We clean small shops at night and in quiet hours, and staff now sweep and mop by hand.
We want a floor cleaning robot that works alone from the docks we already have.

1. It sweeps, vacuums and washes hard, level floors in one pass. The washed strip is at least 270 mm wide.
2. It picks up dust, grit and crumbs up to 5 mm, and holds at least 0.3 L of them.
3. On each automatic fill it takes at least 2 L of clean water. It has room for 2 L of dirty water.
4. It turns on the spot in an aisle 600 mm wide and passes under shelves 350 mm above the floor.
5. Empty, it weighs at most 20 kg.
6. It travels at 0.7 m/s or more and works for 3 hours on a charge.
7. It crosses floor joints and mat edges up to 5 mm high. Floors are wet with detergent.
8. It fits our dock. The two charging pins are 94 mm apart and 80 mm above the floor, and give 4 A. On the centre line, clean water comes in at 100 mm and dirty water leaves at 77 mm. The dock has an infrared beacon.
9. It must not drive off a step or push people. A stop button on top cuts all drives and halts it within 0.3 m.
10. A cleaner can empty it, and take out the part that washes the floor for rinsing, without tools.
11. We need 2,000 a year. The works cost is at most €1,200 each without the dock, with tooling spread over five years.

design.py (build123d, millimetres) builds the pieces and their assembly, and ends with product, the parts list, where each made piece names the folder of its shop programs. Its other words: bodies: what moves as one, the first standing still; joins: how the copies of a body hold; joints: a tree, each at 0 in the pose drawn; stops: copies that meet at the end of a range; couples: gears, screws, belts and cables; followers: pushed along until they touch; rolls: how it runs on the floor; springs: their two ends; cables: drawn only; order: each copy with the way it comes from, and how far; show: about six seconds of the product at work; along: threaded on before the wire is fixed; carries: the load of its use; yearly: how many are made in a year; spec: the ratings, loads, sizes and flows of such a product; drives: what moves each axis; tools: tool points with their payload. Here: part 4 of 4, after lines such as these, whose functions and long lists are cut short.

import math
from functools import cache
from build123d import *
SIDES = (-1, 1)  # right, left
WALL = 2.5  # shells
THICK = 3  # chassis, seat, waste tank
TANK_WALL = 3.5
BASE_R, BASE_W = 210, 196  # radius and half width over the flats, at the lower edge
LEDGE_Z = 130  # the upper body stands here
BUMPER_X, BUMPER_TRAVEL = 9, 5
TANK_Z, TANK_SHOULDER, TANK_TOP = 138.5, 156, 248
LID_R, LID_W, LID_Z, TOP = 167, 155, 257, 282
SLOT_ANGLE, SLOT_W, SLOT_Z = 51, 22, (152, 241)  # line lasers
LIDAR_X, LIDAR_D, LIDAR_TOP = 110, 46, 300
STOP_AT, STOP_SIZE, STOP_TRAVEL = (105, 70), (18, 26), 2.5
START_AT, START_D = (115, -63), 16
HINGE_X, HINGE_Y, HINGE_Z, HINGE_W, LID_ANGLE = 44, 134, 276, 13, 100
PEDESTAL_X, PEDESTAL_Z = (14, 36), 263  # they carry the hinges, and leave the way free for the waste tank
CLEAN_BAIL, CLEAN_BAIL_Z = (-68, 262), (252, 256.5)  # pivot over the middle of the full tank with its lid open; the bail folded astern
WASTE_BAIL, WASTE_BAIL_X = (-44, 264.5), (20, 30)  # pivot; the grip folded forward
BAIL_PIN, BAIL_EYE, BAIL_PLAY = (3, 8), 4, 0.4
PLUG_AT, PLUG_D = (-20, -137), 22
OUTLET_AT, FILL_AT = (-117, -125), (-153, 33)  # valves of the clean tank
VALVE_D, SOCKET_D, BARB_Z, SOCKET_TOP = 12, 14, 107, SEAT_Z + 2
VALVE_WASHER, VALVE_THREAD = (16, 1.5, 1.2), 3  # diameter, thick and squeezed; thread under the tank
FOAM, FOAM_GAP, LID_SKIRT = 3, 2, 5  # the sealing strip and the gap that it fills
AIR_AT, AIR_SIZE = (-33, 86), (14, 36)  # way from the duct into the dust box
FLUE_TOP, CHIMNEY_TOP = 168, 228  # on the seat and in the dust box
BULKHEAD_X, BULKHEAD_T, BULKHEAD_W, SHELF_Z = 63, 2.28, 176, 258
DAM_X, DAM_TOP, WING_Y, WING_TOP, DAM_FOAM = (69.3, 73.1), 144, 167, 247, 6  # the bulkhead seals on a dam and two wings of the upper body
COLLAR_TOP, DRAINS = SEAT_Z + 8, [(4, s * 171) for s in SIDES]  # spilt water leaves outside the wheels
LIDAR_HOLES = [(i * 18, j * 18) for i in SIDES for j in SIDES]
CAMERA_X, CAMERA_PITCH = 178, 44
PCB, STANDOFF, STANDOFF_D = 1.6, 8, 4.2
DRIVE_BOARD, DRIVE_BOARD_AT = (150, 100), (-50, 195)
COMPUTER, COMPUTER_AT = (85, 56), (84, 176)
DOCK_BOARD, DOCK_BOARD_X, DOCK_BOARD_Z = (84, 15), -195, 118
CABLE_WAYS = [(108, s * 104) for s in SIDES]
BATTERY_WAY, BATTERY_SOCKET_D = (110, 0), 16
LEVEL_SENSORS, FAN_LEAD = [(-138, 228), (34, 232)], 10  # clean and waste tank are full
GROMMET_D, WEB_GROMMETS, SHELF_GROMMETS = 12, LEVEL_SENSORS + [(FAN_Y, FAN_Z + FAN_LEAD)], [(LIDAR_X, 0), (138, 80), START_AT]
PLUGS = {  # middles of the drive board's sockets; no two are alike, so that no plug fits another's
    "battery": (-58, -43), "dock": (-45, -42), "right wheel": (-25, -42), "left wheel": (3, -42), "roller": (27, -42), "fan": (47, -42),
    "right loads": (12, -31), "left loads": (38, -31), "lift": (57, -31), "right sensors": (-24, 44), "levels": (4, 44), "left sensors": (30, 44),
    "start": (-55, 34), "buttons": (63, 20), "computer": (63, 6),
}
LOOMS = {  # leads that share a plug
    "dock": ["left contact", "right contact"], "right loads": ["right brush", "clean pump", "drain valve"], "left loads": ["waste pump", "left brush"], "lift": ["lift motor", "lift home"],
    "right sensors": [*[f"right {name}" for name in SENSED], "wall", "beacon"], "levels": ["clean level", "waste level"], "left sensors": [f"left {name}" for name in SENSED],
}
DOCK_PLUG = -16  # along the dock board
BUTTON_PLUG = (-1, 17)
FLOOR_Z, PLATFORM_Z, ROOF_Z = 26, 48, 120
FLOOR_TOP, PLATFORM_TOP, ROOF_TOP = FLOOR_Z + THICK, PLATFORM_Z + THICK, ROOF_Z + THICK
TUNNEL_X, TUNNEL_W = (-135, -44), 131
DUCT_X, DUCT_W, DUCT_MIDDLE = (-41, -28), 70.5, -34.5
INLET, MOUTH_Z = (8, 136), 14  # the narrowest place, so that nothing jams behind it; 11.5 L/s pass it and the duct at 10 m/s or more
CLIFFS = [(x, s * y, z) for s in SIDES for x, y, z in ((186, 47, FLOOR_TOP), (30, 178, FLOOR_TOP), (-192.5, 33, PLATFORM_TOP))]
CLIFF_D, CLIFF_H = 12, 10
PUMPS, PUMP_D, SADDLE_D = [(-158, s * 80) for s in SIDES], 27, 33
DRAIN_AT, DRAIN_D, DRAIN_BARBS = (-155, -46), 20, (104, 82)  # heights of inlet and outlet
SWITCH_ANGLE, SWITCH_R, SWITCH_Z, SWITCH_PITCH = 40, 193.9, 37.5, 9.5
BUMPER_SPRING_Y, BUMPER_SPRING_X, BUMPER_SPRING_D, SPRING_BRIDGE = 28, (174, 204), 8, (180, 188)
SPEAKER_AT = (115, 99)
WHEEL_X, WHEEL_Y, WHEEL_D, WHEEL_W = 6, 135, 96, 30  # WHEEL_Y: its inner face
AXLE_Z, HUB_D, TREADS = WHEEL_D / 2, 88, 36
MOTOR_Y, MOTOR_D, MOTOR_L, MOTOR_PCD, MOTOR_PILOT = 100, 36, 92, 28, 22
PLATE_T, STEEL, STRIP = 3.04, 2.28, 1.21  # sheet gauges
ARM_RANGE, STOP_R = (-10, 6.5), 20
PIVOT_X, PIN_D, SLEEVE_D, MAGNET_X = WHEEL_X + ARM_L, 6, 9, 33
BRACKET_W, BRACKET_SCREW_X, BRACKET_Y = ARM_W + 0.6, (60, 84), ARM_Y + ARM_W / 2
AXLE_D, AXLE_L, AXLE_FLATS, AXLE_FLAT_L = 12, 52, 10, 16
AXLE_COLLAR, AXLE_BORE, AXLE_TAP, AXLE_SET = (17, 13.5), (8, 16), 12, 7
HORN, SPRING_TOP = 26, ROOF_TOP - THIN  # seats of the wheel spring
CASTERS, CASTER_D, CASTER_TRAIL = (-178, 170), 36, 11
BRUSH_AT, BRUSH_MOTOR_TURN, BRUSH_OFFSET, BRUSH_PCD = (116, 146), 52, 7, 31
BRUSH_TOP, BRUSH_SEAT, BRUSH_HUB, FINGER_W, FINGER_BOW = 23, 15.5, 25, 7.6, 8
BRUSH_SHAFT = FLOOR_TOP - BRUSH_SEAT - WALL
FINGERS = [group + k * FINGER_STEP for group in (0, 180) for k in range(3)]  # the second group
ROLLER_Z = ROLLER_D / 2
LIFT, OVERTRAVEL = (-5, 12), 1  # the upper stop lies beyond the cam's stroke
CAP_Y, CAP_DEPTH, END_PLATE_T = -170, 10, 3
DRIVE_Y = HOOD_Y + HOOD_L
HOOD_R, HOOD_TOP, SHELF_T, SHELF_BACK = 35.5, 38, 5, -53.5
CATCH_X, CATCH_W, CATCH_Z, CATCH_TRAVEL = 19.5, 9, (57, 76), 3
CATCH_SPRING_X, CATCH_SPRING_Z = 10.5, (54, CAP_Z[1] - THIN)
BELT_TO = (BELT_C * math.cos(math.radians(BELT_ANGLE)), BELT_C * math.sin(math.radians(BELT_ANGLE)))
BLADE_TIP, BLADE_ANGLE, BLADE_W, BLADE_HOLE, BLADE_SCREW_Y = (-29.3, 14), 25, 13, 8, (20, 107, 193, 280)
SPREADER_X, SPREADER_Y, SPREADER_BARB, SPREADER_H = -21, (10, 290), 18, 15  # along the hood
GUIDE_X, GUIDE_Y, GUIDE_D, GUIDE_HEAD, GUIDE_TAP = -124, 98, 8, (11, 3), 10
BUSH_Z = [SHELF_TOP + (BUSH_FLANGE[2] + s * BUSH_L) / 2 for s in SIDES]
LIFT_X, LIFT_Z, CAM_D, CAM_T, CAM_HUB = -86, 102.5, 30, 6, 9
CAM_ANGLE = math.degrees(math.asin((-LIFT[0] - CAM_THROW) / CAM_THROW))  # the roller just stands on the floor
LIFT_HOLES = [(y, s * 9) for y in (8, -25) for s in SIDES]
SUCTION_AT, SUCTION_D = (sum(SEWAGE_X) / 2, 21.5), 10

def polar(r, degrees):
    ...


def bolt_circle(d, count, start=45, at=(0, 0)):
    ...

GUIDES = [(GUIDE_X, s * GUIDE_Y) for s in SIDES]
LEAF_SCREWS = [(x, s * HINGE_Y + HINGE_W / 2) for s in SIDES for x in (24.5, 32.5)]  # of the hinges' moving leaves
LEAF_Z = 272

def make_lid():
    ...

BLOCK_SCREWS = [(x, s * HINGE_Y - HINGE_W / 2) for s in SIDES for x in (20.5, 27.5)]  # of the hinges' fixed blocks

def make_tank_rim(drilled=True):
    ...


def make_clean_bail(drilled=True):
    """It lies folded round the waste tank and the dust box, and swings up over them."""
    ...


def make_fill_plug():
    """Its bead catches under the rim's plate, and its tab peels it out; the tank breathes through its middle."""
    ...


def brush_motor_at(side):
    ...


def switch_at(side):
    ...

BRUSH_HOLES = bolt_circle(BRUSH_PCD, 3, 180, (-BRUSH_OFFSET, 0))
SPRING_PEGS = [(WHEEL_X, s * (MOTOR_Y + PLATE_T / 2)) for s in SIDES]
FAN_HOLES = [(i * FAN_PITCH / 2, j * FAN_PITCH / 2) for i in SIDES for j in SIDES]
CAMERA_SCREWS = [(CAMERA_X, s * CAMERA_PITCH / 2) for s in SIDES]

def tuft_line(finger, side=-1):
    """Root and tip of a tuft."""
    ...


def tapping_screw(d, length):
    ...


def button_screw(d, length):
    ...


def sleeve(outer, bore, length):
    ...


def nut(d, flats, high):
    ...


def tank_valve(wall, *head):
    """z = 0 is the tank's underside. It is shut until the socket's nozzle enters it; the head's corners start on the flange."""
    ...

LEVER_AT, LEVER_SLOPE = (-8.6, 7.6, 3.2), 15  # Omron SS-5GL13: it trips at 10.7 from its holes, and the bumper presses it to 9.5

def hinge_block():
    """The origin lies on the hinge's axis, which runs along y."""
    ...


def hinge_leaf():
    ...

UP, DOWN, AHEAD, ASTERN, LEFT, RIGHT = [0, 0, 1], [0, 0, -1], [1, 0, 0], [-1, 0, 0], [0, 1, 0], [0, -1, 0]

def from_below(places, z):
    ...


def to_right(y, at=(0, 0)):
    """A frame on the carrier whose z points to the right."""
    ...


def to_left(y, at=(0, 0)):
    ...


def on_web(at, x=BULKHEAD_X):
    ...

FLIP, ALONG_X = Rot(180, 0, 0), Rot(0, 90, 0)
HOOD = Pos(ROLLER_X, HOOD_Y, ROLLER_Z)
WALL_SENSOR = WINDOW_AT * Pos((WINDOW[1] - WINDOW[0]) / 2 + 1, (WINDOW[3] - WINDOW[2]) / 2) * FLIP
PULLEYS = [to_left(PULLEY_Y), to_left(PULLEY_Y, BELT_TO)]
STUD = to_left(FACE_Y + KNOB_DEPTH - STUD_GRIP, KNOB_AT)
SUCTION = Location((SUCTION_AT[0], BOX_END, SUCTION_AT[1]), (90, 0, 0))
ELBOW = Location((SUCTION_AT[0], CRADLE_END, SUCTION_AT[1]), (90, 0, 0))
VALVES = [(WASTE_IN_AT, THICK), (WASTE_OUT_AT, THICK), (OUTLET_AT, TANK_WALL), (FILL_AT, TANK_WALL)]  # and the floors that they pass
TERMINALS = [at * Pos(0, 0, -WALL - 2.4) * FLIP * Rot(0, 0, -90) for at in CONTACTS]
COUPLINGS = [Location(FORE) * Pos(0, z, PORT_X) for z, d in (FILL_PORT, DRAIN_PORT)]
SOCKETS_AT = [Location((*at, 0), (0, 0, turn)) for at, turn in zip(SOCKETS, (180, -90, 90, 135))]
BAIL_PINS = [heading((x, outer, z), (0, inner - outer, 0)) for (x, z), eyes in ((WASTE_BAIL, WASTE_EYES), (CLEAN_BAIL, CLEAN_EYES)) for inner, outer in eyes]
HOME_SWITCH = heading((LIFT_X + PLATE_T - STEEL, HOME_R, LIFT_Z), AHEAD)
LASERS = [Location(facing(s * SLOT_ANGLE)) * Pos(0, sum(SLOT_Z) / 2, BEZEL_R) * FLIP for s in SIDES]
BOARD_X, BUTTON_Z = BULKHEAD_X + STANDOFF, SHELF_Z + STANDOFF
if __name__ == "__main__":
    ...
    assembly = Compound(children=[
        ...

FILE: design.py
        Pos(*FILL_AT, TANK_Z) * tank_valve(TANK_WALL, 4, (4, 36), (10, 36, 3), (10, 56, 5)),  # Fill valve-1
        *[Pos(*at, TANK_Z + wall) * sleeve(VALVE_WASHER[0], VALVE_D, VALVE_WASHER[1]) for at, wall in VALVES],  # Valve washer
        *[Pos(*at, TANK_Z) * FLIP * nut(VALVE_D, 14, 2) for at, wall in VALVES],  # Valve nut
        Pos() * make_tank_rim(),  # Tank rim-1
        Pos() * make_clean_bail(),  # Clean bail-1
        *[at * sleeve(BAIL_PIN[0], 0, BAIL_PIN[1]) for at in BAIL_PINS],  # Bail pin
        Pos(*PLUG_AT, TANK_TOP + WALL) * make_fill_plug(),  # Fill plug-1
        *[Pos(HINGE_X, s * HINGE_Y, HINGE_Z) * hinge_block() for s in SIDES],  # Hinge block
        *[Pos(HINGE_X, s * HINGE_Y, HINGE_Z) * hinge_leaf() for s in SIDES],  # Hinge leaf
        *[at * button_screw(3, 6) for at in from_below(BLOCK_SCREWS, PEDESTAL_Z - WALL)],  # Hinge screw
        *[at * tapping_screw(2.9, 9.5) for at in from_below(LEAF_SCREWS, LEAF_Z - WALL)],  # Lid screw
        Pos() * make_lid(),  # Lid-1
    ])


def made(name, material, finish, **more):
    return name, {"folder": name.lower().replace(" ", "_"), "material": material, "finish": finish, **more}


def unit(names, sold_as, material, finish, grams, **more):
    return [(name, {"bought": sold_as, "material": material, "finish": finish, "grams": grams, **more}) for name in names.split(", ")]


def standard(size, names, finish="stainless steel"):
    return [(name, {"bought": size, "finish": finish}) for name in names.split(", ")]


def holes(d, places, z0, z1):
    """Metric coarse threads along z."""
    return [{"male": False, "d": d, "pitch": {3: 0.5, 4: 0.7, 5: 0.8}[d], "from": [*at, z0], "to": [*at, z1]} for at in places]


def fine_thread(d, z0, z1, pitch=1, male=True):
    return [{"male": male, "d": d, "pitch": pitch, "from": [0, 0, z0], "to": [0, 0, z1]}]


def valve_thread(wall):
    return fine_thread(VALVE_D, -VALVE_THREAD, wall + VALVE_WASHER[2])


def panel_nut(name, d, pitch, flats, t):
    return unit(name, f"thin panel nut M{d}x{pitch}, hexagon {flats}, {t} thick, brass", "brass", "nickel", round((0.866 * flats**2 - 0.785 * d**2) * t * 0.0085, 1), threads=fine_thread(d, 0, t, pitch, male=False))


def foam_strip(name, length, size=FOAM):
    return unit(name, f"self-adhesive closed-cell EPDM foam strip {size} x {size}, cut {length}", "foam", "black rubber", round(length * size**2 / 6300, 1))


def some(name, *numbers):
    """Copies by their numbers; one number n stands for 1 to n."""
    return [f"{name}-{k}" for k in (numbers if len(numbers) > 1 else range(1, numbers[0] + 1))]


def share(name, side, count=1):
    """The copies of the right (0) or the left (1) side."""
    return [f"{name}-{side * count + k + 1}" for k in range(count)]


def one(names):
    return [f"{name}-1" for name in names.split(", ")]


def point(place, *local):
    return [round(v, 3) for v in (place * Pos(*local)).position]


def hinge(name, on, at, axis, **more):
    return {"name": name, "type": "hinge", "on": on, "moves": name, "at": list(at), "axis": axis, **more}


def slide(name, on, at, axis, travel, **more):
    return {**hinge(name, on, at, axis, range=list(travel), **more), "type": "slide"}


def put(copies, way=None, travel=30, **more):
    return {"put": one(copies) if isinstance(copies, str) else copies, **({"from": list(way), "travel": travel} if way else {}), **more}


def group(name, *steps):
    return {"group": name, "steps": list(steps)}


HANDS = ("right", "left")
CHARCOAL, GREY, PALE, PURPLE, BLACK = "#2a2b2d plastic", "#6b6d72 plastic", "#c6c8cb plastic", "#7a3fbf plastic", "black plastic"
DARK, SMOKY, STAINLESS = "#3c3e42 plastic", "#8b8f8c clear", "stainless steel"
WHEEL_MOTOR = "brushless planetary gear motor 36 mm, 24 V 30 W, 25:1, 160 rpm, 1.5 N m, with driver and encoder"
ROLLER_MOTOR = "brushless planetary gear motor 36 mm, 24 V 50 W, 10:1, 450 rpm, 0.8 N m, with driver"
BRUSH_MOTOR = "spur gear motor 37 mm, 24 V 5 W, 200 rpm, 0.18 N m, with short boss and short tapped shaft"
LIFT_GEAR_MOTOR = "worm gear motor 24 V 4 W, 10 rpm, 1 N m, with encoder"
CASTER, LIDAR = "swivel castor 36 mm with plate, 100 N", "2D lidar with its brushless motor, 5 V 2 W, 12 m, 10 Hz"
MICROSWITCH, STOP_SWITCH = "subminiature microswitch with simulated roller lever 5 A", "latching push switch for boards, 2 poles, 0.5 A"
TORQUE_HINGE = "concealed torque hinge 0.4 N m"

pieces = dict([
    made("Chassis", "PC-ABS", CHARCOAL), made("Battery tray", "galvanised steel DX51D", "zinc steel"), made("Suction mouth", "ABS", CHARCOAL), made("Mouth lip", "rubber NBR", "black rubber"),
    made("Stiffener", "galvanised steel DX51D", "zinc steel"), made("Spring peg", "PA6", BLACK), made("Pump saddle", "rubber EPDM", "black rubber"),

    made("Arm bracket", "stainless steel 304", STAINLESS), made("Arm pin", "stainless steel 303", STAINLESS), made("Wheel arm", "PA6-GF30", BLACK),
    made("Motor plate", "stainless steel 304", STAINLESS), made("Wheel hub", "PA6", "#4a1f78 plastic"), made("Tyre", "TPU", "black rubber"),
    made("Wheel axle", "stainless steel 303", STAINLESS, threads=holes(5, [(0, 0)], AXLE_L, AXLE_L - AXLE_TAP) + [{"male": False, "d": 4, "pitch": 0.7, "from": [4, 0, AXLE_SET], "to": [8.5, 0, AXLE_SET]}]),
    *[made(f"{name} spring", "stainless steel 304", STAINLESS) for name in ("Wheel", "Carrier", "Bumper", "Catch")],
    made("Right brush", "TPU", "#9a5ff0 plastic"), made("Left brush", "TPU", "#9a5ff0 plastic"), made("Brush hub", "zinc", "zinc alloy"),
    made("Hood", "aluminium 6063-T6", "aluminium"), made("Scraper", "stainless steel 304", STAINLESS), made("Spreader", "ABS", DARK),
    made("Guide pin", "stainless steel 420", STAINLESS), made("Yoke", "stainless steel 304", STAINLESS), made("Lift cam", "acetal (POM)", "white plastic"),
    made("Right plate", "stainless steel 304", STAINLESS), made("Left plate", "stainless steel 304", STAINLESS),
    made("Bearing housing", "aluminium 6061-T6", "aluminium"), made("Spindle", "stainless steel 303", STAINLESS), made("Belt cover", "ABS", CHARCOAL),
    made("Drive cup", "acetal (POM)", "white plastic"), made("Roller core", "ABS", GREY), made("Idle plug", "ABS", GREY),
    made("Roller cap", "PC-ABS", PURPLE), made("Catch", "acetal (POM)", "#62308c plastic"), made("End plate", "PC-ABS", "#b4b2b2 paint"),
    made("Knob cup", "ABS", PURPLE), made("Lock knob", "ABS", "#0b6b62 plastic"),
    *[made(name, "stainless steel 303", STAINLESS) for name in ("Roller stub", "Latch pin", "Lock stud")],
    made("Cradle", "stainless steel 304", "black paint"), made("Sewage box", "ABS", CHARCOAL), made("Sewage grip", "ABS", PURPLE),
    made("Skirt", "ABS", DARK), made("Side window", "acrylic", "#0d0a0c plastic"), made("Dock panel", "ABS", DARK), made("Dock lens", "PC", "#d5d7d8 plastic"),
    made("Charging contact", "brass C260", "nickel"), made("Bumper", "PC-ABS", GREY), made("Bumper trim", "TPU", "#55246f plastic"),
    made("Upper body", "ABS", PALE), made("Front hatch", "ABS", PALE), made("Laser bezel", "ABS", "#a4a7aa plastic"), made("Camera window", "PC", "#1a1a1c clear"),
    made("Bulkhead", "galvanised steel DX51D", "zinc steel"), made("Deck", "PC-ABS", GREY), made("Lidar collar", "ABS", "#85878c plastic"), made("Stop key", "PC", "#f0483e plastic"),
    *[made(f"{name} board", "FR4", "green") for name in ("Drive", "Dock", "Button")],
    made("Waste tank", "PP", DARK), made("Waste lid", "ABS", DARK), made("Dust box", "ABS", DARK), made("Dust lid", "ABS", DARK), made("Waste bail", "PA6-GF30", BLACK), made("Clean bail", "PA6-GF30", BLACK),
    made("Clean tank", "ABS", SMOKY), made("Tank rim", "ABS", GREY), made("Fill plug", "silicone", "grey rubber"), made("Lid", "PC-ABS", GREY),

    # Screws, nuts and bearings are stainless, the bearings sealed; every machine screw and set screw has a locking patch.
    *standard("TAPPING 3.5x13", "Tray screw, Stiffener screw, Peg screw, Caster screw, Hood screw, Body screw, Deck screw"),
    *standard("TAPPING 3.5x9.5", "Mouth screw, Cradle screw, Bulkhead screw"),
    *standard("TAPPING 2.9x9.5", "Arm screw, Cap screw, Panel screw, Lid screw"), *standard("TAPPING 2.9x13", "Scraper screw"),
    *standard("TAPPING 2.2x13", "Switch screw"), *standard("TAPPING 2.2x6.5", "Dock board screw"),
    *standard("ISO7380 M5x10", "Wheel screw"), *standard("ISO7380 M4x10", "Guide screw, Cup screw"), *standard("ISO7380 M4x8", "Bracket screw, Yoke screw"),
    *standard("ISO7380 M3x8", "Wheel motor screw, Brush screw, Drive screw, Lift motor screw, Fan screw, Lidar screw"), *standard("ISO7380 M3x5", "Cover screw"),
    *standard("ISO7380 M3x6", "Brush motor screw, Bush screw, Board screw, Camera screw, Hinge screw, Hatch screw"), *standard("ISO7089 M3", "Lift motor washer"),
    *standard("ISO4026 M4x5", "Axle set screw, Pulley set screw, Pulley lock screw"), *standard("DIN6799 5", "Pin clip, Stud clip"),
    *standard("ISO2338 2.5x12", "Cross pin"), *standard("ISO2338 3x8", "Bail pin"), *standard("INSERT M3x4", "Hatch insert", "brass"), *standard("CLINCH M4", "Clinch nut"), *standard("STANDOFF M3x8", "Standoff"), *standard("STUD M3x10", "Contact stud"),
    *standard("ISO4032 M3", "Contact nut, Terminal nut"), *standard("ISO4035 M12x1", "Coupling nut"), *standard("ISO4035 M16x1", "Start key nut"), *standard("MAGNET 6x3", "Magnet, Home magnet", "nickel"),
    *standard("BEARING 6001", "Wheel bearing inner ring, Wheel bearing outer ring"), *standard("BEARING 608", "Roller bearing inner ring, Roller bearing outer ring"),

    *unit("Battery", "lithium iron phosphate battery 25.6 V 15 Ah with protection board, thermistor and blind-mate plug", "PVC", "blue plastic", 3000),
    *unit("Battery socket", "blind-mate panel socket M16 x 1, 2 poles, 30 A, with lead", "PA66", BLACK, 12, threads=fine_thread(BATTERY_SOCKET_D, 0, 7)),
    *panel_nut("Battery socket nut", BATTERY_SOCKET_D, 1, 19, 2.5), *panel_nut("Valve nut, Socket nut", VALVE_D, 1, 14, 2), *panel_nut("Elbow nut", SUCTION_D, 0.75, 12, 2),
    *unit("Ring terminal", "insulated crimp ring for an M3 stud and 1.5 mm2", "copper, tinned", "red plastic", 0.5),
    *foam_strip("Duct seal", 110), *foam_strip("Dust lid seal", 355), *foam_strip("Waste lid seal", 615), *foam_strip("Bulkhead seal", 550, DAM_FOAM),
    *unit("Battery pad", "self-adhesive foam pad 90 x 130 x 4", "foam", "black rubber", 6),
    *unit("Wheel motor", WHEEL_MOTOR, "steel", "black steel", 450, threads=holes(3, MOTOR_HOLES, 0, -7)), *unit("Wheel motor shaft", WHEEL_MOTOR, "steel", "steel", 12),
    *unit("Roller motor", ROLLER_MOTOR, "steel", "black steel", 450, threads=holes(3, MOTOR_HOLES, 0, -7)), *unit("Roller motor shaft", ROLLER_MOTOR, "steel", "steel", 12),
    *unit("Brush motor", BRUSH_MOTOR, "steel", "nickel", 155, threads=holes(3, BRUSH_HOLES, 0, -4)),
    *unit("Brush motor shaft", BRUSH_MOTOR, "steel", "steel", 5, threads=holes(3, [(0, 0)], BRUSH_SHAFT, BRUSH_SHAFT - 8)),
    *unit("Lift motor", LIFT_GEAR_MOTOR, "zinc alloy", "zinc alloy", 155, threads=holes(3, LIFT_HOLES, 0, -5)), *unit("Lift motor shaft", LIFT_GEAR_MOTOR, "steel", "steel", 8),
    *unit("Caster plate", CASTER, "steel", "zinc steel", 22), *unit("Caster fork", CASTER, "steel", "#77736f paint", 26),
    *unit("Caster hub", CASTER, "PA6", "#1fa294 plastic", 6), *unit("Caster tyre", CASTER, "TPU", "#55565a rubber", 9),
    *unit("Wheel washer", "large washer 5.3 x 15 x 1.2, ISO 7093", "stainless steel", STAINLESS, 1.5),
    *unit("Wave washer", "light wave spring 6.4 x 12, 1.3 high, 15 N at 0.5", "stainless spring steel 301", STAINLESS, 0.2),
    *unit("Stop sleeve", "rubber tube 6 x 9, cut 22.6", "rubber NBR", "black rubber", 1),
    *unit("Drop switch, Home switch", "unipolar Hall switch 5 V, barrel 6 mm, with lead", "PBT", BLACK, 2),
    *unit("Cliff sensor", "infrared cliff sensor 5 V, barrel 12 mm, with lead", "PC", BLACK, 5),
    *unit("Tuft", "tuft of nylon bristles 5 x 58, fused root", "bristles", "#565c68 plastic", 0.8, flexible=True),
    *unit("Guide bush", "sealed stainless linear ball bush LMHC8L, 8 x 15 x 45, oval middle flange, 431 N", "stainless steel", STAINLESS, 45),
    *unit("Cam retainer", "push-on lock washer for a 6 mm shaft, 12 x 1.3", "stainless spring steel 301", STAINLESS, 0.18),
    *unit("Pulley", "timing pulley HTD 3M, 24 teeth, 9 mm belt, bore 8", "aluminium 6061", "aluminium", 14,
          threads=[{"male": False, "d": 4, "pitch": 0.7, "from": [4 * x, 4 * y, 3.75], "to": [8 * x, 8 * y, 3.75]} for x, y in ((1, 0), (0, 1))]),
    *unit("Pulley spacer", "spacer ring 8 x 12 x 3", "stainless steel", STAINLESS, 1.5), *unit("Bearing spacer", "spacer ring 12 x 16 x 6", "stainless steel", STAINLESS, 4),
    *unit("Scraper spacer", "spacer ring 3.2 x 6 x 5", "stainless steel", STAINLESS, 0.8),
    *unit("Belt", "timing belt HTD 3M, 9 wide, 186 long, 62 teeth", "rubber CR", "black rubber", 4),
    *unit("Roller cloth", "microfibre pile sleeve 50 x 64 x 303", "microfibre cloth", "#b9bbba fabric", 70),
    *unit("Suction elbow", "panel elbow M10 x 0.75 with spigot and barb for 6 mm hose", "acetal (POM)", "white plastic", 4, threads=fine_thread(SUCTION_D, -STRIP, 3, 0.75)),
    *unit("Strainer", "strainer, 0.5 mm stainless mesh, in an EPDM grommet for a 10 mm hole", "rubber EPDM", "black rubber", 2),
    *unit("Clean pump", "peristaltic pump 24 V 3 W, 80 mL/min, for 4 mm hose", "steel", "nickel", 110), *unit("Waste pump", "diaphragm pump 24 V 6 W, 0.8 L/min, for 6 mm hose", "steel", "nickel", 110),
    *unit("Drain valve", "solenoid valve 24 V 4 W, normally closed, for 6 mm hose", "steel", BLACK, 70),
    *[entry for name, bore in (("Clean socket", 4), ("Tank socket", 6)) for entry in unit(
        name, f"panel socket M12 x 1 with O-ring nozzle and elbow barb for {bore} mm hose", "acetal (POM)", "white plastic", 5, threads=fine_thread(VALVE_D, ROOF_Z, SOCKET_TOP))],
    *unit("Outlet valve", "tank valve M12 x 1, self-closing, with strainer", "acetal (POM)", BLACK, 6, threads=valve_thread(TANK_WALL)),
    *unit("Waste valve", "tank valve M12 x 1, self-closing", "acetal (POM)", BLACK, 4, threads=valve_thread(THICK)),
    *unit("Standpipe", "standpipe M12 x 1 with check valve", "acetal (POM)", BLACK, 10, threads=valve_thread(THICK)),
    *unit("Fill valve", "fill valve M12 x 1 with check ball", "acetal (POM)", "#14897e plastic", 10, threads=valve_thread(TANK_WALL)),
    *unit("Valve washer", "flat sealing ring 12 x 16 x 1.5, EPDM", "rubber EPDM", "black rubber", 0.2),
    *[entry for name, bore in (("Fill coupling", 4), ("Dock coupling", 6)) for entry in unit(
        name, f"self-closing panel coupling M12 x 1 for {bore} mm hose", "acetal (POM)", BLACK, 4, threads=fine_thread(VALVE_D, 0, 11))],
    *unit("Wall sensor", "infrared distance sensor 5 V, with lead", "PC", BLACK, 8),
    *unit("Bumper switch", MICROSWITCH, "PBT", BLACK, 1.6), *unit("Switch lever", MICROSWITCH, "stainless steel", STAINLESS, 0.15),
    *unit("Line laser", "line laser range module with its own camera, class 1, USB, 5 V 0.7 W", "PC", BLACK, 18),
    *unit("Speaker", "loudspeaker 26 mm, 8 ohm 0.5 W", "steel", "zinc steel", 8), *unit("Grommet", "EPDM grommet, bore 8, groove 12 x 2, flanges 16", "rubber EPDM", "black rubber", 0.95, flexible=True),
    *unit("Computer", "single-board computer 5 V 8 W with radio, inertial unit and heat sink", "FR4", "green", 95),
    *unit("Fan", "brushless suction fan 24 V 45 W, 12 L/s at 1.1 kPa, with driver", "PBT", BLACK, 190, threads=holes(3, FAN_HOLES, 0, 7)),
    *unit("Fan gasket", "self-adhesive foam ring 38 x 44 x 4", "foam", "black rubber", 1),
    *unit("Level sensor", "capacitive level sensor 5 V, self-adhesive, with lead", "ABS", PALE, 5),
    *unit("Waste sensor", "capacitive level sensor 5 V, 20 deep, self-adhesive, with lead", "ABS", PALE, 12),
    *unit("Depth camera", "depth camera 5 V 2 W", "aluminium", "black paint", 45, threads=holes(3, [(0, y) for x, y in CAMERA_SCREWS], SHELF_Z, SHELF_Z - 6)),
    *unit("Lidar base", LIDAR, "PC", BLACK, 45, threads=holes(3, LIDAR_HOLES, SHELF_Z + BULKHEAD_T, SHELF_Z + 9.5)), *unit("Lidar head", LIDAR, "PC", "#111214 plastic", 25),
    *unit("Stop switch", STOP_SWITCH, "PA66", BLACK, 1), *unit("Stop switch stem", STOP_SWITCH, "acetal (POM)", "white plastic", 0.13),
    *unit("Start key", "piezo panel key 16 mm, with lead", "aluminium", "#45464a paint", 9, threads=fine_thread(START_D, 0, -15)),
    *unit("Dust filter", "pleated filter 56 x 112 x 16 with foam edge, class E11", "paper", "white paper", 26),
    *unit("Hinge block", TORQUE_HINGE, "zinc alloy", "zinc alloy", 14, threads=holes(3, [(x - HINGE_X, y - HINGE_Y) for x, y in BLOCK_SCREWS[2:]], PEDESTAL_Z - HINGE_Z, PEDESTAL_Z - HINGE_Z + 5)),
    *unit("Hinge leaf", TORQUE_HINGE, "zinc alloy", "zinc alloy", 8),
])

bodies = {
    "frame": one("Chassis"),
    "carrier": one("Hood, Scraper, Spreader, Yoke, Right plate, Left plate, Roller motor, Bearing housing, Belt, Belt cover, Roller cap") + some("Scraper screw", 4) + some("Scraper spacer", 4) + some("Guide bush", 2)
    + some("Bush screw", 4) + some("Yoke screw", 2) + some("Hood screw", 4) + some("Drive screw", 7) + some("Roller bearing outer ring", 2) + some("Cover screw", 2) + some("Cap screw", 3),
    "roller": one("Spindle, Pulley spacer, Pulley, Pulley set screw, Pulley lock screw, Drive cup, Cup screw, Roller core, Roller cloth, Idle plug") + some("Roller bearing inner ring", 3) + ["Roller bearing outer ring-3"],
    "roller drive": ["Roller motor shaft-1", "Pulley-2", "Pulley set screw-2", "Pulley lock screw-2"],
    "lift cam": one("Lift motor shaft, Lift cam, Cam retainer, Home magnet"),
    "end plate": one("End plate, Roller stub, Latch pin, Knob cup"),
    "lock": one("Lock knob, Lock stud, Wave washer, Stud clip, Cross pin"),
    "catch": one("Catch"),
    "sewage box": one("Sewage box, Sewage grip, Strainer"),
    "bumper": one("Bumper, Bumper trim"),
    "lid": one("Lid") + some("Hinge leaf", 2) + some("Lid screw", 4),
    "waste bail": one("Waste bail") + some("Bail pin", 2),
    "clean bail": one("Clean bail") + some("Bail pin", 3, 4),
    "lidar": one("Lidar head"),
    "stop key": one("Stop key, Stop switch stem"),
}
joints = [
    slide("carrier", "frame", (GUIDE_X, 0, BUSH_Z[0]), UP, (LIFT[0], LIFT[1] + OVERTRAVEL)),
    hinge("lift cam", "frame", (LIFT_X, 0, LIFT_Z), AHEAD),
    hinge("roller drive", "carrier", point(PULLEYS[1]), LEFT),
    hinge("roller", "carrier", point(PULLEYS[0]), LEFT),
    slide("end plate", "carrier", point(to_right(CAP_Y)), RIGHT, (0, 25), comes_out=True, after={"lock": 90, "catch": CATCH_TRAVEL}),
    hinge("lock", "end plate", point(STUD), RIGHT, range=[0, 90], holds_by=["Wave washer-1", "Knob cup-1"]),
    slide("catch", "carrier", point(to_right(CAP_Y, (CATCH_X, CATCH_Z[0]))), UP, (0, CATCH_TRAVEL)),
    slide("sewage box", "frame", point(SUCTION), RIGHT, (0, 310), comes_out=True, holds_by=["Strainer-1", "Suction elbow-1"]),
    slide("bumper", "frame", (BASE_R, 0, LEDGE_Z), ASTERN, (0, BUMPER_TRAVEL)),
    hinge("lid", "frame", (HINGE_X, 0, HINGE_Z), LEFT, range=[0, LID_ANGLE], holds_by=["Hinge block-1", "Hinge leaf-1"]),
    hinge("waste bail", "frame", (WASTE_BAIL[0], 0, WASTE_BAIL[1]), RIGHT, range=[0, 180], after={"lid": LID_ANGLE}, holds_by="hand"),
    hinge("clean bail", "frame", (CLEAN_BAIL[0], 0, CLEAN_BAIL[1]), LEFT, range=[0, 179], after={"lid": LID_ANGLE}, holds_by="hand"),
    hinge("lidar", "frame", (LIDAR_X, 0, TOP), UP),
    slide("stop key", "frame", (*STOP_AT, TOP), DOWN, (0, STOP_TRAVEL), holds_by=["Stop switch-1", "Stop switch stem-1"]),
]
joins = [
    *[[f"{a}-1", f"{b}-1", how] for a, b, how in (
        ("Battery pad", "Battery tray", "glue"), ("Home magnet", "Lift cam", "press"), ("Home switch", "Stiffener", "glue"), ("Spreader", "Hood", "glue"), ("Cam retainer", "Lift motor shaft", "press"), ("Roller cloth", "Roller core", "glue"), ("Idle plug", "Roller core", "glue"),
        ("Roller stub", "End plate", "press"), ("Latch pin", "End plate", "press"), ("Knob cup", "End plate", "glue"), ("Lock stud", "Lock knob", "press"), ("Cross pin", "Lock stud", "press"),
        ("Sewage grip", "Sewage box", "glue"), ("Drain valve", "Chassis", "glue"), ("Clean pump", "Pump saddle", "press"),
        ("Side window", "Skirt", "glue"), ("Wall sensor", "Side window", "glue"), ("Dock lens", "Dock panel", "glue"), ("Bumper trim", "Bumper", "glue"), ("Camera window", "Upper body", "glue"),
        ("Speaker", "Chassis", "glue"), ("Fan gasket", "Fan", "glue"), ("Stop switch", "Button board", "solder"), ("Stop key", "Stop switch stem", "press"), ("Lidar collar", "Deck", "glue"),
        ("Waste tank", "Upper body", "rests"), ("Waste lid", "Waste tank", "rests"), ("Waste lid seal", "Waste lid", "glue"), ("Duct seal", "Upper body", "glue"),
        ("Dust box", "Upper body", "rests"), ("Dust lid", "Dust box", "rests"), ("Dust lid seal", "Dust lid", "glue"), ("Clean tank", "Upper body", "rests"),
        ("Level sensor", "Bulkhead", "glue"), ("Waste sensor", "Bulkhead", "glue"), ("Bulkhead seal", "Bulkhead", "glue"), ("Tank rim", "Clean tank", "weld"), ("Fill plug", "Tank rim", "press"))],
    ["Waste pump-1", "Pump saddle-2", "press"], ["Roller bearing outer ring-3", "Idle plug-1", "press"],
    *[[copy, f"{seat}-1", how] for name, count, seat, how in (
        ("Cliff sensor", 6, "Chassis", "glue"), ("Pump saddle", 2, "Chassis", "press"), ("Roller bearing outer ring", 2, "Bearing housing", "press"),
        ("Roller bearing inner ring", 2, "Spindle", "press"), ("Hatch insert", 2, "Upper body", "press"), ("Laser bezel", 2, "Upper body", "glue"), ("Standoff", 10, "Bulkhead", "press"),
        ("Mouth lip", 2, "Suction mouth", "glue")) for copy in some(name, count)],
]
stops, springs, followers, drives = [], [], [], []

for k, (s, hand) in enumerate(zip(SIDES, HANDS)):
    n, arm, wheel, brush, lever = k + 1, f"{hand} arm", f"{hand} wheel", f"{hand} brush", f"{hand} switch"
    end = ("rear", "front")[k]
    bodies |= {
        arm: [f"{name}-{n}" for name in ("Wheel arm", "Magnet", "Motor plate", "Wheel motor")] + share("Arm screw", k, 4) + share("Wheel motor screw", k, 4) + share("Wheel bearing outer ring", k, 2),
        wheel: [f"{name}-{n}" for name in ("Wheel motor shaft", "Wheel axle", "Axle set screw", "Bearing spacer", "Wheel hub", "Tyre", "Wheel washer", "Wheel screw")] + share("Wheel bearing inner ring", k, 2),
        brush: [f"{hand.title()} brush-1", f"Brush hub-{n}", f"Brush motor shaft-{n}", f"Brush screw-{n}"] + share("Tuft", k, 6),
        lever: [f"Switch lever-{n}"],
        f"{end} swivel": [f"Caster fork-{n}"],
        f"{end} caster": [f"Caster hub-{n}", f"Caster tyre-{n}"],
    }
    joints += [
        hinge(arm, "frame", (PIVOT_X, s * BRACKET_Y, AXLE_Z), LEFT, range=list(ARM_RANGE), lifted=True),
        hinge(wheel, arm, (WHEEL_X, s * WHEEL_Y, AXLE_Z), LEFT),
        hinge(brush, "frame", (BRUSH_AT[0], s * BRUSH_AT[1], BRUSH_TOP), [0, 0, -s]),
        hinge(lever, "frame", point(switch_at(s), *LEVER_AT), DOWN, range=[0, LEVER_SLOPE]),
        hinge(f"{end} swivel", "frame", (CASTERS[k], 0, PLATFORM_Z), UP),
        hinge(f"{end} caster", f"{end} swivel", (CASTERS[k] - CASTER_TRAIL, 0, CASTER_D / 2), LEFT),
    ]
    joins += [[copy, f"{seat}-{n}", how] for name, count, seat, how in (
        ("Clinch nut", 2, "Arm bracket", "press"), ("Drop switch", 1, "Arm bracket", "glue"), ("Magnet", 1, "Wheel arm", "glue"), ("Wheel bearing outer ring", 2, "Wheel arm", "press"),
        ("Wheel bearing inner ring", 2, "Wheel axle", "press"), ("Tyre", 1, "Wheel hub", "overmould"), ("Contact stud", 1, "Charging contact", "press"),
        ("Line laser", 1, "Laser bezel", "glue")) for copy in share(name, k, count)]
    joins += [[copy, f"{hand.title()} brush-1", "glue"] for copy in share("Tuft", k, 6)] + [[f"Brush hub-{n}", f"{hand.title()} brush-1", "press"]]
    joins += [[copy, ("Waste bail-1", "Clean bail-1")[k], "press"] for copy in share("Bail pin", k, 2)]
    stops += [{"joint": arm, "at": at, "between": [f"Wheel arm-{n}", f"Stop sleeve-{n}"]} for at in ARM_RANGE]
    bumper_z = PLATFORM_TOP + BUMPER_SPRING_D / 2 + 0.1
    springs += [
        {"copy": f"Wheel spring-{n}", "from": [arm, [*SPRING_PEGS[k], AXLE_Z + HORN]], "to": ["frame", [*SPRING_PEGS[k], SPRING_TOP]]},
        {"copy": f"Carrier spring-{n}", "from": ["carrier", [*GUIDES[k], ROLLER_Z + HOOD_TOP]], "to": ["frame", [*GUIDES[k], ROOF_Z]]},
        {"copy": f"Bumper spring-{n}", "from": ["frame", [BUMPER_SPRING_X[0], s * BUMPER_SPRING_Y, bumper_z]], "to": ["bumper", [BUMPER_SPRING_X[1], s * BUMPER_SPRING_Y, bumper_z]]},
    ]
    followers += [{"joint": lever, "between": [f"Switch lever-{n}", "Bumper-1"], "toward": -1}]
    drives += [
        {"joint": wheel, "by": [f"Wheel motor-{n}", f"Wheel motor shaft-{n}"], "rated": 1.5, "peak": 4, "speed": 960},
        {"joint": brush, "by": [f"Brush motor-{n}", f"Brush motor shaft-{n}"], "rated": 0.18, "peak": 0.65, "speed": 1200},
    ]

catch_spring = [point(to_right(CAP_Y + CAP_DEPTH - 4, (CATCH_SPRING_X, z))) for z in CATCH_SPRING_Z]
springs += [{"copy": "Catch spring-1", "from": ["catch", catch_spring[0]], "to": ["carrier", catch_spring[1]]}]
followers += [{"joint": "carrier", "between": ["Yoke-1", "Lift cam-1"], "toward": -1}]
stops += [{"joint": joint, "at": at, "between": one(pair)} for joint, at, pair in (
    ("carrier", LIFT[0], "Guide bush, Guide pin"), ("carrier", LIFT[1] + OVERTRAVEL, "Guide bush, Chassis"), ("lock", 0, "Lock knob, Knob cup"), ("lock", 90, "Lock knob, Knob cup"),
    ("catch", 0, "Catch, Roller cap"), ("catch", CATCH_TRAVEL, "Catch, Roller cap"), ("bumper", 0, "Bumper, Chassis"), ("bumper", BUMPER_TRAVEL, "Bumper, Chassis"))]
drives += [
    {"joint": "roller drive", "by": one("Roller motor, Roller motor shaft"), "rated": 0.8, "peak": 2, "speed": 2700},
    {"joint": "lift cam", "by": one("Lift motor, Lift motor shaft"), "rated": 1, "peak": 2, "speed": 60, "brake": True},  # it has no brake, but its worm locks itself
    {"joint": "lidar", "by": one("Lidar base, Lidar head"), "rated": 0.002, "peak": 0.005, "speed": 3600},
]


def drive_module(k):
    out, inward = [0, SIDES[k], 0], [0, -SIDES[k], 0]
    bearings = [[f"Wheel bearing {ring} ring-{2 * k + j}" for ring in ("inner", "outer")] for j in (1, 2)]
    return [
        group(f"{HANDS[k]} motor", put(share("Motor plate", k)), put(share("Wheel motor", k) + share("Wheel motor shaft", k), inward), put(share("Wheel motor screw", k, 4), out),
              put(share("Wheel axle", k), out), put(share("Axle set screw", k), AHEAD)),
        group(f"{HANDS[k]} wheel", put(share("Wheel hub", k)), put(share("Tyre", k), out, 40)),  # the tyre is moulded on
        group(f"{HANDS[k]} bracket", put(share("Arm bracket", k)), put(share("Clinch nut", k, 2), UP, 40), put(share("Drop switch", k), out)),
        group(f"{HANDS[k]} module", put(share("Wheel arm", k)), put(bearings[0], inward), put(share("Bearing spacer", k), out), put(bearings[1], out), put(share("Magnet", k), out), put([f"@{HANDS[k]} motor"], inward, 70),
              put(share("Arm screw", k, 4), inward, 110), put([f"@{HANDS[k]} wheel"], out), put(share("Wheel washer", k), out), put(share("Wheel screw", k), out), put(share("Stop sleeve", k), out),
              put([f"@{HANDS[k]} bracket"], AHEAD, 70), put(share("Arm pin", k, 2), out, 45), put(share("Pin clip", k, 2), ASTERN, 8)),
        put([f"@{HANDS[k]} module"], UP, 140),
    ]


def brush_steps(k):
    name = f"{HANDS[k].title()} brush"
    ways = [(tip - root).normalized() for root, tip in (tuft_line(finger, SIDES[k]) for finger in FINGERS)]
    return [group(name, put(name), put(share("Brush hub", k), DOWN), *[put([copy], [round(v, 4) for v in way], 12) for copy, way in zip(share("Tuft", k, 6), ways)]), put([f"@{name}"], DOWN)]


def ring_pair(n):
    return [f"Roller bearing {ring} ring-{n}" for ring in ("inner", "outer")]


blade_way = [round(v, 4) for v in (math.sin(math.radians(BLADE_ANGLE)), 0, -math.cos(math.radians(BLADE_ANGLE)))]
order = [
    put("Chassis"), put("Battery socket", DOWN, 120), put("Battery socket nut", UP),
    put(["Clean socket-1", *some("Tank socket", 2)], DOWN, 130), put(["Clean socket-2"], path=[[0, 0, -26], [0, -28, 0], [0, 0, 60]]), put(some("Socket nut", 4), UP),
    *[put([f"Caster {part}-{n}" for part in ("plate", "fork", "hub", "tyre")], DOWN, 60) for n in (1, 2)], put(some("Caster screw", 8), DOWN, 60),
    put(some("Cliff sensor", 6), UP, 110), put("Speaker", UP, 110), *[put([f"Bumper switch-{n}", f"Switch lever-{n}"], UP, 100) for n in (1, 2)], put(some("Switch screw", 4), UP, 100),
    *[put([f"Brush motor-{n}", f"Brush motor shaft-{n}"], UP, 120) for n in (1, 2)], put(some("Brush motor screw", 6), DOWN),
    *drive_module(0), *drive_module(1), put(some("Bracket screw", 4), DOWN),
    group("spindle and bearing", put("Spindle"), put(ring_pair(2), LEFT, 60)),  # pressed up to the collar by its inner ring
    group("spindle", put("Bearing housing"), put(["@spindle and bearing"], RIGHT, 60),  # pressed in by the outer ring
          put(ring_pair(1), LEFT, 40),  # pressed by both rings at once, with the housing and the spindle's collar on a stepped anvil
          put("Drive cup", RIGHT), put("Cup screw", RIGHT)),
    group("roller drive", put("Left plate"), put(["@spindle"], RIGHT), put("Roller motor, Roller motor shaft", RIGHT), put(some("Drive screw", 7), LEFT), put("Pulley spacer", LEFT),
          put(some("Pulley", 2), LEFT), put(some("Pulley set screw", 2), AHEAD), put(some("Pulley lock screw", 2), DOWN, 8),
          put("Belt", in_place="wound")),  # the endless belt goes on together with the two pulleys
    group("cap", put("Roller cap"), put("Catch", LEFT), put("Catch spring", LEFT), put("Right plate", LEFT), put(some("Cap screw", 3), LEFT)),
    group("roller", put("Roller core"), put("Roller cloth", RIGHT, 310), put("Idle plug", RIGHT), put(ring_pair(3), RIGHT)),
    group("knob", put("Lock knob"), put("Lock stud", LEFT)),
    group("end plate", put("End plate"), put("Roller stub, Latch pin", LEFT), put("Knob cup", RIGHT), put(["@knob"], RIGHT), put("Wave washer", LEFT), put("Stud clip", ASTERN)),
    group("carrier", put("Hood"), put(some("Guide bush", 2), UP), put(some("Bush screw", 4), UP), put("Spreader", UP), put(some("Scraper spacer", 4), blade_way, 10), put("Scraper", blade_way, 10),
          put(some("Scraper screw", 4), blade_way, 15),
          put(["@roller drive"], LEFT, 110), put(some("Hood screw", 3, 4), LEFT), put("Belt cover", LEFT), put(some("Cover screw", 2), LEFT), put(["@cap"], RIGHT), put(some("Hood screw", 2), RIGHT),
          put(["@roller"], RIGHT, 320), put(["@end plate"], RIGHT, aside={"Catch-1": [0, 0, CATCH_TRAVEL]}), put(some("Carrier spring", 2), UP),
          put("Cross pin", ASTERN)),
    put(["@carrier"], DOWN, 130), put(some("Guide pin", 2), DOWN, 130), put(some("Guide screw", 2), UP),
    put(some("Wheel spring", 2), UP, 60),
    group("cam", put("Lift cam"), put("Home magnet", AHEAD)),
    group("lift", put("Stiffener"), put("Home switch", AHEAD), put(some("Spring peg", 2), DOWN), put(some("Peg screw", 2), UP), put("Lift motor, Lift motor shaft", AHEAD),
          put(some("Lift motor washer", 4), ASTERN), put(some("Lift motor screw", 4), ASTERN), put(["@cam"], ASTERN), put("Cam retainer", ASTERN)),
    put(["@lift"], UP, 60), put(some("Stiffener screw", 4), UP), put("Yoke", UP, 70), put(some("Yoke screw", 2), UP, 70),
    group("cradle", put("Cradle"), put("Suction elbow", LEFT), put("Elbow nut", RIGHT)), put(["@cradle"], DOWN, 60), put(some("Cradle screw", 3), DOWN, 60),
    group("mouth", put("Suction mouth"), put(["Mouth lip-1"], ASTERN), put(["Mouth lip-2"], AHEAD)), put(["@mouth"], DOWN, 50), put(some("Mouth screw", 2), DOWN),
    put(some("Pump saddle", 2), UP, 90), put("Clean pump, Waste pump, Drain valve", UP, 90), put(some("Bumper spring", 2), AHEAD, 35),
    *[group(f"contact {n}", put([f"Charging contact-{n}"]), put([f"Contact stud-{n}"], ASTERN)) for n in (1, 2)],
    group("dock panel", put("Dock panel"), put("Dock lens", ASTERN), put(["@contact 1"], ASTERN), put(["@contact 2"], ASTERN), put(some("Contact nut", 2), AHEAD),
          put(some("Ring terminal", 2), AHEAD), put(some("Terminal nut", 2), AHEAD), put("Fill coupling, Dock coupling", ASTERN), put(some("Coupling nut", 2), AHEAD), put("Dock board", AHEAD), put(some("Dock board screw", 2), AHEAD)),
    group("skirt", put("Skirt"), put("Side window", RIGHT), put("Wall sensor", LEFT), put(["@dock panel"], ASTERN, 70), put(some("Panel screw", 4), AHEAD)), put(["@skirt"], UP, 110),
    group("bumper", put("Bumper"), put("Bumper trim", DOWN)), put(["@bumper"], UP, 110),
    group("upper body", put("Upper body"), put(some("Hatch insert", 2), AHEAD, 50), put("Duct seal", DOWN), put("Camera window", AHEAD),
          *[put([f"{name}-{k + 1}"], [round(v, 4) for v in (*polar(-1, s * SLOT_ANGLE), 0)]) for k, s in enumerate(SIDES) for name in ("Laser bezel", "Line laser")]),
    put(["@upper body"], UP), put(some("Body screw", 8), UP, 150),  # all hoses are tied on before it, from above
    group("deck", put("Deck"), put("Lidar collar, Start key", UP), put("Start key nut", DOWN)),
    group("button board", put("Button board"), put("Stop switch, Stop switch stem", UP)),
    group("head", put("Bulkhead"), put(some("Standoff", 8), ASTERN), put(some("Standoff", 9, 10), DOWN), put(some("Grommet", 3), AHEAD), put(some("Grommet", 4, 5, 6), UP),
          put("Fan", ASTERN), put(some("Fan screw", 4), AHEAD), put("Fan gasket", ASTERN), put("Level sensor, Waste sensor", ASTERN), put("Bulkhead seal", AHEAD),
          put("Lidar base, Lidar head", UP), put(some("Lidar screw", 4), DOWN), put(["@button board"], UP), put(some("Board screw", 9, 10), UP),
          put("Drive board, Computer", AHEAD, 130), put(some("Board screw", 8), AHEAD, 130), put("Depth camera", DOWN), put(some("Camera screw", 2), UP),
          put(["@deck"], UP, 60), put(some("Deck screw", 4), DOWN), put("Stop key", UP)),
    put(["@head"], UP, 150), put(some("Bulkhead screw", 4), UP, 160),
    put("Front hatch", AHEAD, 60), put(some("Hatch screw", 2), AHEAD, 50),  # the harness is plugged in before it, through its opening
    group("battery", put("Battery tray"), put("Battery pad", UP, 90), put("Battery", UP, 90)), put(["@battery"], DOWN, 130), put(some("Tray screw", 4), DOWN),
    *brush_steps(0), *brush_steps(1), put(some("Brush screw", 2), DOWN),
    group("sewage box", put("Sewage box"), put("Strainer", RIGHT), put("Sewage grip", UP)), put(["@sewage box"], RIGHT, 350),
    *[group(f"{name.lower()} lid", put(f"{name} lid"), put(f"{name} lid seal", DOWN)) for name in ("Waste", "Dust")],
    group("waste tank", put("Waste tank"), put(some("Valve washer", 2), UP, 140), put("Standpipe, Waste valve", UP, 140), put(some("Valve nut", 2), DOWN), put(["@waste lid"], UP),
          put("Waste bail", UP), put(["Bail pin-1"], RIGHT), put(["Bail pin-2"], LEFT)),
    put(["@waste tank"], UP, 180),
    group("dust box", put("Dust box"), put("Dust filter", UP, 120), put(["@dust lid"], UP)), put(["@dust box"], UP, 170),
    group("lid", put("Lid"), *[put([f"Hinge block-{n}", f"Hinge leaf-{n}"], DOWN) for n in (1, 2)], put(some("Lid screw", 4), DOWN)),
    group("rim", put("Tank rim"), put("Fill plug", UP), put("Clean bail", UP), put(["Bail pin-3"], RIGHT, 80), put(["Bail pin-4"], LEFT, 80), put(["@lid"], UP), put(some("Hinge screw", 4), DOWN)),
    group("clean tank", put("Clean tank"), put(some("Valve washer", 3, 4), UP, 130), put("Outlet valve, Fill valve", UP, 130), put(some("Valve nut", 3, 4), DOWN), put(["@rim"], UP)),
    put(["@clean tank"], UP, 180),
]


def cable(d, first, *points, last=None, finish="black rubber", starts_on="frame", ends_on="frame", riding=1):
    """A cable through these points, which leaves the first and reaches the last in the ways given. So many of its last points ride on the body that it ends on."""
    points = [Vector(p) for p in points]
    ways = [(c - b) / (c - b).length**2 + (b - a) / (b - a).length**2 for a, b, c in zip(points, points[1:], points[2:])]
    ways = [Vector(first), *ways, Vector(last) if last else points[-1] - points[-2]]
    on = [starts_on] + ["frame"] * (len(points) - 1 - riding) + [ends_on] * riding
    return {"d": d, "finish": finish, "through": [[body, [round(v, 2) for v in p], [round(v, 3) for v in way.normalized()]] for body, p, way in zip(on, points, ways)]}


def hose(d, first, *points, **more):
    return cable(d, first, *points, finish="white silicone", **more)


def plug(name, ahead=0):
    """Where a lead enters its plug on the drive board."""
    socket = next((key for key, leads in LOOMS.items() if name in leads), name)
    leads, (x, y) = LOOMS.get(socket, [name]), PLUGS[socket]
    pitch = 2.2 if "sensors" in socket else 4
    return point(on_web(DRIVE_BOARD_AT, BOARD_X + PCB + ahead), x + pitch * (leads.index(name) - (len(leads) - 1) / 2), y)


def lead(name, d, first, *points, **more):
    """A lead from its part to its socket on the drive board."""
    return cable(d, first, *points, plug(name, 16), plug(name), last=ASTERN, **more)


def riser(name, side, k):
    """Place k in the harness that climbs through the seat, and its bow to the socket."""
    x, y = CABLE_WAYS[0][0] + 6 * (k % 5 - 2), side * (CABLE_WAYS[1][1] + 7 * (k // 5 - 1))
    end = plug(name)
    span = abs(end[1] - y)
    bow = (x + 4, (y + end[1]) / 2, end[2] - 25) if end[2] > DRIVE_BOARD_AT[1] else (x + span / 10, (y + end[1]) / 2, end[2] + span / 6)
    return [(x, y, LEDGE_Z), (x, y, COLLAR_TOP), *[bow] * (span > 32)]


def past_spring(side, level):
    """The way between wheel spring and tower."""
    z = ROOF_Z - 8 - 4 * level
    return [(20, side * 82, z), (28, side * 96, z), (40, side * 107, z), (74, side * 110, z - 8)]

def over_roof(y, layer, start=TUNNEL_X[0]):
    """A lane between roof and seat, and down under the stiffener."""
    z = ROOF_TOP + 2.2 + 2.9 * layer
    return [*[(x, y, z) for x in (start, start + 5, -46, -40)], (-15, y, z - 9)]


def round_flue(layer):
    """The lane past the left guide pin and the flue."""
    z = ROOF_TOP + 2.2 + 2.9 * layer
    return [(-142, 80, z), (-136, 98, z), *[(x, 110, z) for x in (-120, -114, -42, -36)], (-15, 112, z - 9), (6, 117, z - 14), (74, 116, z - 22)]


def dock_plug(ahead=0):
    return (DOCK_BOARD_X + PCB + ahead, DOCK_PLUG, DOCK_BOARD_Z)


def port(y, z, ahead=0):
    return point(on_web(COMPUTER_AT, BOARD_X + PCB + 7 + ahead), y, z)


def barb_end(socket):
    return point(SOCKETS_AT[socket], 16, 0, BARB_Z)


# Rails. Battery 25.6 V, 15 A fuse, shunt: always live; charged from the contacts through two diodes and a 5 A fuse (4 A). The controller reads its volts and amperes, and the dock's volts.
# Drive rail 25.6 V, 16 A: behind a transistor that charges it softly and relay K1. The stop key opens both, and so cuts every motor, pump and valve; K1 then lays the rail
# on a 2.2 ohm resistor, which brakes the wheels within 0.2 m. The controller reads the rail, sees a stuck switch, and holds the battery under 12 A.
# 5 V 3 A from the step-down converter, which the start key switches on and the controller off: computer, and through its ports lidar, camera, line lasers and loudspeaker; sensors. 3.3 V 0.3 A: controller.
# Wheel motors (1.6 A, 4 A peak), roller motor (2.6 A, 5 A peak) and fan (1.8 A) have their own drivers, take drive rail and commands from a socket each, and return their pulses, the wheels on two tracks.
# Lift motor (0.65 A stalled): a bridge; encoder and home switch on the same plug. Brush motors (1 A stalled), pumps and drain valve: a transistor, a diode and a self-resetting fuse each; the controller reads the brushes' current.
# Cliff, wall, drop and level sensors, bumper switches, start key and the dock's receiver: an input of the controller each, the wall sensor's analogue.
cables = [
    lead("battery", 6, UP, (*BATTERY_WAY, ROOF_Z + 7), (*BATTERY_WAY, COLLAR_TOP), (112, -17, 165), (115, -58, 164), finish="red rubber"),
    lead("right contact", 2.5, UP, point(TERMINALS[0], 15, 0, 1.65), (-169, -50, 111), (-157, -51, 116), *over_roof(-53, 0), *past_spring(-1, 7), *riser("right contact", -1, 8)),
    lead("left contact", 2.5, UP, point(TERMINALS[1], 15, 0, 1.65), (-174, 20, 111), (-167, 6, 115), (-150, -28, 122), *over_roof(-53, 1), *past_spring(-1, 6), *riser("left contact", -1, 14), finish="red rubber"),
    lead("beacon", 3, AHEAD, dock_plug(), dock_plug(12), (-149, -45, 125), *over_roof(-57, 1), *past_spring(-1, 4), *riser("beacon", -1, 0)),
    lead("right tail cliff", 2, UP, (*CLIFFS[2][:2], PLATFORM_TOP + CLIFF_H), (-187, -36, 72), (-164, -49, 110), (-145, -54, 120), *over_roof(-57, 0), *past_spring(-1, 5), *riser("right tail cliff", -1, 1)),
    lead("left tail cliff", 2, UP, (*CLIFFS[5][:2], PLATFORM_TOP + CLIFF_H), (-183, 42, 75), (-144, 78, 128), *round_flue(1), *riser("left tail cliff", 1, 10)),
    lead("drain valve", 3, ASTERN, (DRAIN_AT[0] - DRAIN_D / 2, DRAIN_AT[1], 70), (-178, -49, 79), (-173, -55, 98), (-150, -59, 115), *over_roof(-61, 0), *past_spring(-1, 3), *riser("drain valve", -1, 2)),
    lead("clean pump", 3, (-1, 1, 0), (*bolt_circle(PUMP_D, 1, 135, PUMPS[0])[0], 78), (-174, -57, 89), (-163, -57, 107), (-148, -62, 118), *over_roof(-65, 0), *past_spring(-1, 2), *riser("clean pump", -1, 3)),
    lead("waste pump", 3, (-1, -1, 0), (*bolt_circle(PUMP_D, 1, -135, PUMPS[1])[0], 78), (-174, 60, 85), (-167, 59, 107), *round_flue(0), *riser("waste pump", 1, 11)),
    lead("lift motor", 3, UP, (LIFT_X + 15.5, -62, LIFT_Z + 12.2), *over_roof(-65, 1, -57), *past_spring(-1, 1), *riser("lift motor", -1, 4)),
    lead("lift home", 2, AHEAD, point(HOME_SWITCH, 0, 0, 7), (-70, 23, 105), (-67, 33, 113), *over_roof(53, 1, -57), *past_spring(1, 1), *riser("lift home", 1, 0)),
    lead("roller", 4, RIGHT, point(to_left(DRIVE_Y - MOTOR_L, BELT_TO)), (-74, 37, 91), (-82, 30, 110), (-76, 43, 126), *over_roof(56, 0, -57), *past_spring(1, 0), *riser("roller", 1, 1), starts_on="carrier"),
    lead("wall", 2.5, UP, point(WALL_SENSOR, 0, -15, 5), (5, -172, 108), (24, -159, 112), (74, -126, 120), *riser("wall", -1, 10)),
    lead("fan", 3, AHEAD, (BULKHEAD_X - 2, *WEB_GROMMETS[2]), (BOARD_X + 8, *WEB_GROMMETS[2]), (88, 61, 197), (97, 21, 170)),
    lead("clean level", 2, AHEAD, (BULKHEAD_X - 2, *LEVEL_SENSORS[0]), (BOARD_X + 8, *LEVEL_SENSORS[0]), (82, -121, 230), (90, -71, 236)),
    lead("waste level", 2, AHEAD, (BULKHEAD_X - 2, *LEVEL_SENSORS[1]), (BOARD_X + 12, *LEVEL_SENSORS[1]), (86, 33, 226)),
    lead("start", 2, DOWN, (*START_AT, TOP - 15), (*START_AT, SHELF_Z - 6), (104, -81, 242)),
    lead("buttons", 3, UP, (STOP_AT[0] + BUTTON_PLUG[0], STOP_AT[1] + BUTTON_PLUG[1], BUTTON_Z + PCB), (112, 88, 277), (117, 89, 277), (*SHELF_GROMMETS[1], SHELF_Z - 2), (135, 80, 248), (104, 33, 225)),
    lead("computer", 3, AHEAD, port(-37.5, 4), port(-37.5, 4, 10), (99, 23, 196)),
    cable(3, DOWN, (LIDAR_X, 0, SHELF_Z + 5), (LIDAR_X, 0, SHELF_Z - 8), (108, 21, 236), (103, 86, 200), port(31, 8, 10), port(31, 8), last=ASTERN),
    cable(3, ASTERN, (CAMERA_X - 9, 0, SHELF_Z - 10), (147, 27, 229), (107, 96, 181), port(31, -8, 14), port(31, -8), last=ASTERN),
    cable(3, (*polar(-1, -SLOT_ANGLE), 0), point(LASERS[0], 0, 0, 20), (106, -108, 194), (104, 55, 176), (104, 93, 171), port(38, -8, 14), port(38, -8), last=ASTERN),
    cable(3, (*polar(-1, SLOT_ANGLE), 0), point(LASERS[1], 0, 0, 20), port(38, 8, 10), port(38, 8), last=ASTERN),
    cable(3, UP, (*SPEAKER_AT, FLOOR_TOP + 5.5), (114, 97, LEDGE_Z - 3), (114, 97, COLLAR_TOP), (104, 74, 156), port(-37.5, -4, 10), port(-37.5, -4), last=ASTERN),
    # clean water, in hose 4 x 6: dock to tank, tank to pump, pump to spreader
    hose(6, AHEAD, point(COUPLINGS[0], 0, 0, 19), (-162, 2, 104), barb_end(1), last=LEFT),
    hose(6, ASTERN, barb_end(0), (-157, -120, 107), (PUMPS[0][0] - 8, PUMPS[0][1] - 23, BARB_Z), last=LEFT),
    hose(6, AHEAD, (PUMPS[0][0] + 25, PUMPS[0][1] + 8, BARB_Z), (-110, -82, 112), (-100, -126, 109), point(HOOD, SPREADER_X, SPREADER_BARB, HOOD_TOP + SPREADER_H), last=DOWN, ends_on="carrier", riding=2),
    # waste water, in hose 6 x 8: sewage box to pump, pump to tank, tank to valve, valve to dock
    hose(8, UP, point(ELBOW, 0, 17, -7.5), (-132, 148, 66), (-154, 130, 94), (-161, 121, 102), (PUMPS[1][0] - 8, PUMPS[1][1] + 23, BARB_Z), last=RIGHT),
    hose(8, AHEAD, (PUMPS[1][0] + 25, PUMPS[1][1] - 8, BARB_Z), (-113, 61, 107), barb_end(2), last=RIGHT),
    hose(8, (-1, 1, 0), barb_end(3), (-103, -61, 106), (DRAIN_AT[0] + 19, DRAIN_AT[1], DRAIN_BARBS[0]), last=ASTERN),
    hose(8, LEFT, (DRAIN_AT[0], DRAIN_AT[1] + 18, DRAIN_BARBS[1]), (-163, -7, 79), point(COUPLINGS[1], 0, 0, 19), last=ASTERN),
]
for k, (s, hand) in enumerate(zip(SIDES, HANDS)):
    cables += [
        lead(f"{hand} wheel", 4, UP, (WHEEL_X, s * 15, AXLE_Z + MOTOR_D / 2), (4, s * 25, 88), (10, s * 60, 87), *past_spring(s, 8), *riser(f"{hand} wheel", s, 9), starts_on=f"{hand} arm"),
        lead(f"{hand} brush", 3, UP, point(brush_motor_at(s), -BRUSH_OFFSET, -s * 12, -59), (108, s * 130, 109), *riser(f"{hand} brush", s, 13)),
        lead(f"{hand} drop", 2, UP, (DROP_SWITCH[0], s * 130, DROP_SWITCH[1] + 4), (46, s * 127, 66), (90, s * 107, 122), *riser(f"{hand} drop", s, 5)),
        lead(f"{hand} flank cliff", 2, UP, (*CLIFFS[3 * k + 1][:2], FLOOR_TOP + CLIFF_H), (52, s * 166, 67), (69, s * 150, 86), (101, s * 118, 122), *riser(f"{hand} flank cliff", s, 12)),
        lead(f"{hand} nose cliff", 2, UP, (*CLIFFS[3 * k][:2], FLOOR_TOP + CLIFF_H), (175, s * 55, 53), (144, s * 78, 89), (114, s * 100, 123), *riser(f"{hand} nose cliff", s, 7)),
        lead(f"{hand} bumper", 2, (*polar(-1, s * SWITCH_ANGLE), 0), point(switch_at(s), 0.8, -9.3, 3.2), (129, s * 112, 63), (112, s * 107, 104), *riser(f"{hand} bumper", s, 6)),
    ]

SPINNING = {"right brush": 720, "left brush": 720, "roller drive": 1080, "lidar": 1440}
LIFTED = round(90 - CAM_ANGLE)
WATER_KG = 3.3

product = {
    "name": "Floor cleaning robot",
    "yearly": 2000,
    "pieces": pieces,
    "bodies": bodies,
    "joins": joins,
    "joints": joints,
    "stops": stops,
    "drives": drives,
    "tools": [{"on": "Clean tank-1", "at": [-75, 0, 190], "payload_kg": WATER_KG}],
    "carries": [{"on": [tank], "newtons": round(9.81 * WATER_KG)} for tank in one("Clean tank, Waste tank")],
    "couples": [{"follows": "roller", "drive": "roller drive", "between": some("Pulley", 2), "belt": "Belt-1"}],
    "followers": followers,
    "springs": springs,
    "rolls": {"along": AHEAD, "wheels": [["right wheel", "Tyre-1"], ["left wheel", "Tyre-2"], ["rear caster", "Caster tyre-1"], ["front caster", "Caster tyre-2"]]},
    "cables": cables,
    "order": order,
    "show": [
        {"move": {"roll": 300, **SPINNING}, "seconds": 2.5, "steady": True},
        {"move": {"lift cam": LIFTED, "lidar": 2160}, "seconds": 1},
        {"move": {"roll": 0, "lidar": 2880}, "seconds": 1.5},
        {"move": {"lift cam": 0, "lid": LID_ANGLE}, "seconds": 1},
        {"move": {"waste bail": 90, "clean bail": 90}, "seconds": 1},
        {"move": {"waste bail": 0, "clean bail": 0}, "seconds": 1},
        {"move": {"lid": 0}, "seconds": 1},
    ],
    "spec": {
        "grams": 17000,
        # the mean at work, of 384 Wh: fan 47, roller 25, wheels 23, 5 V rail 14, brushes 6, pumps 5; all at their ratings would draw 230
        "volts": 25.6, "watts": 120, "run_hours": 3,
        "flows": [{"of": "air", "bar": 0.011, "in": [DUCT_MIDDLE, 0, MOUTH_Z + 8], "out": [*AIR_AT, CHIMNEY_TOP - 5], "bore": INLET[0]}],
    },
}
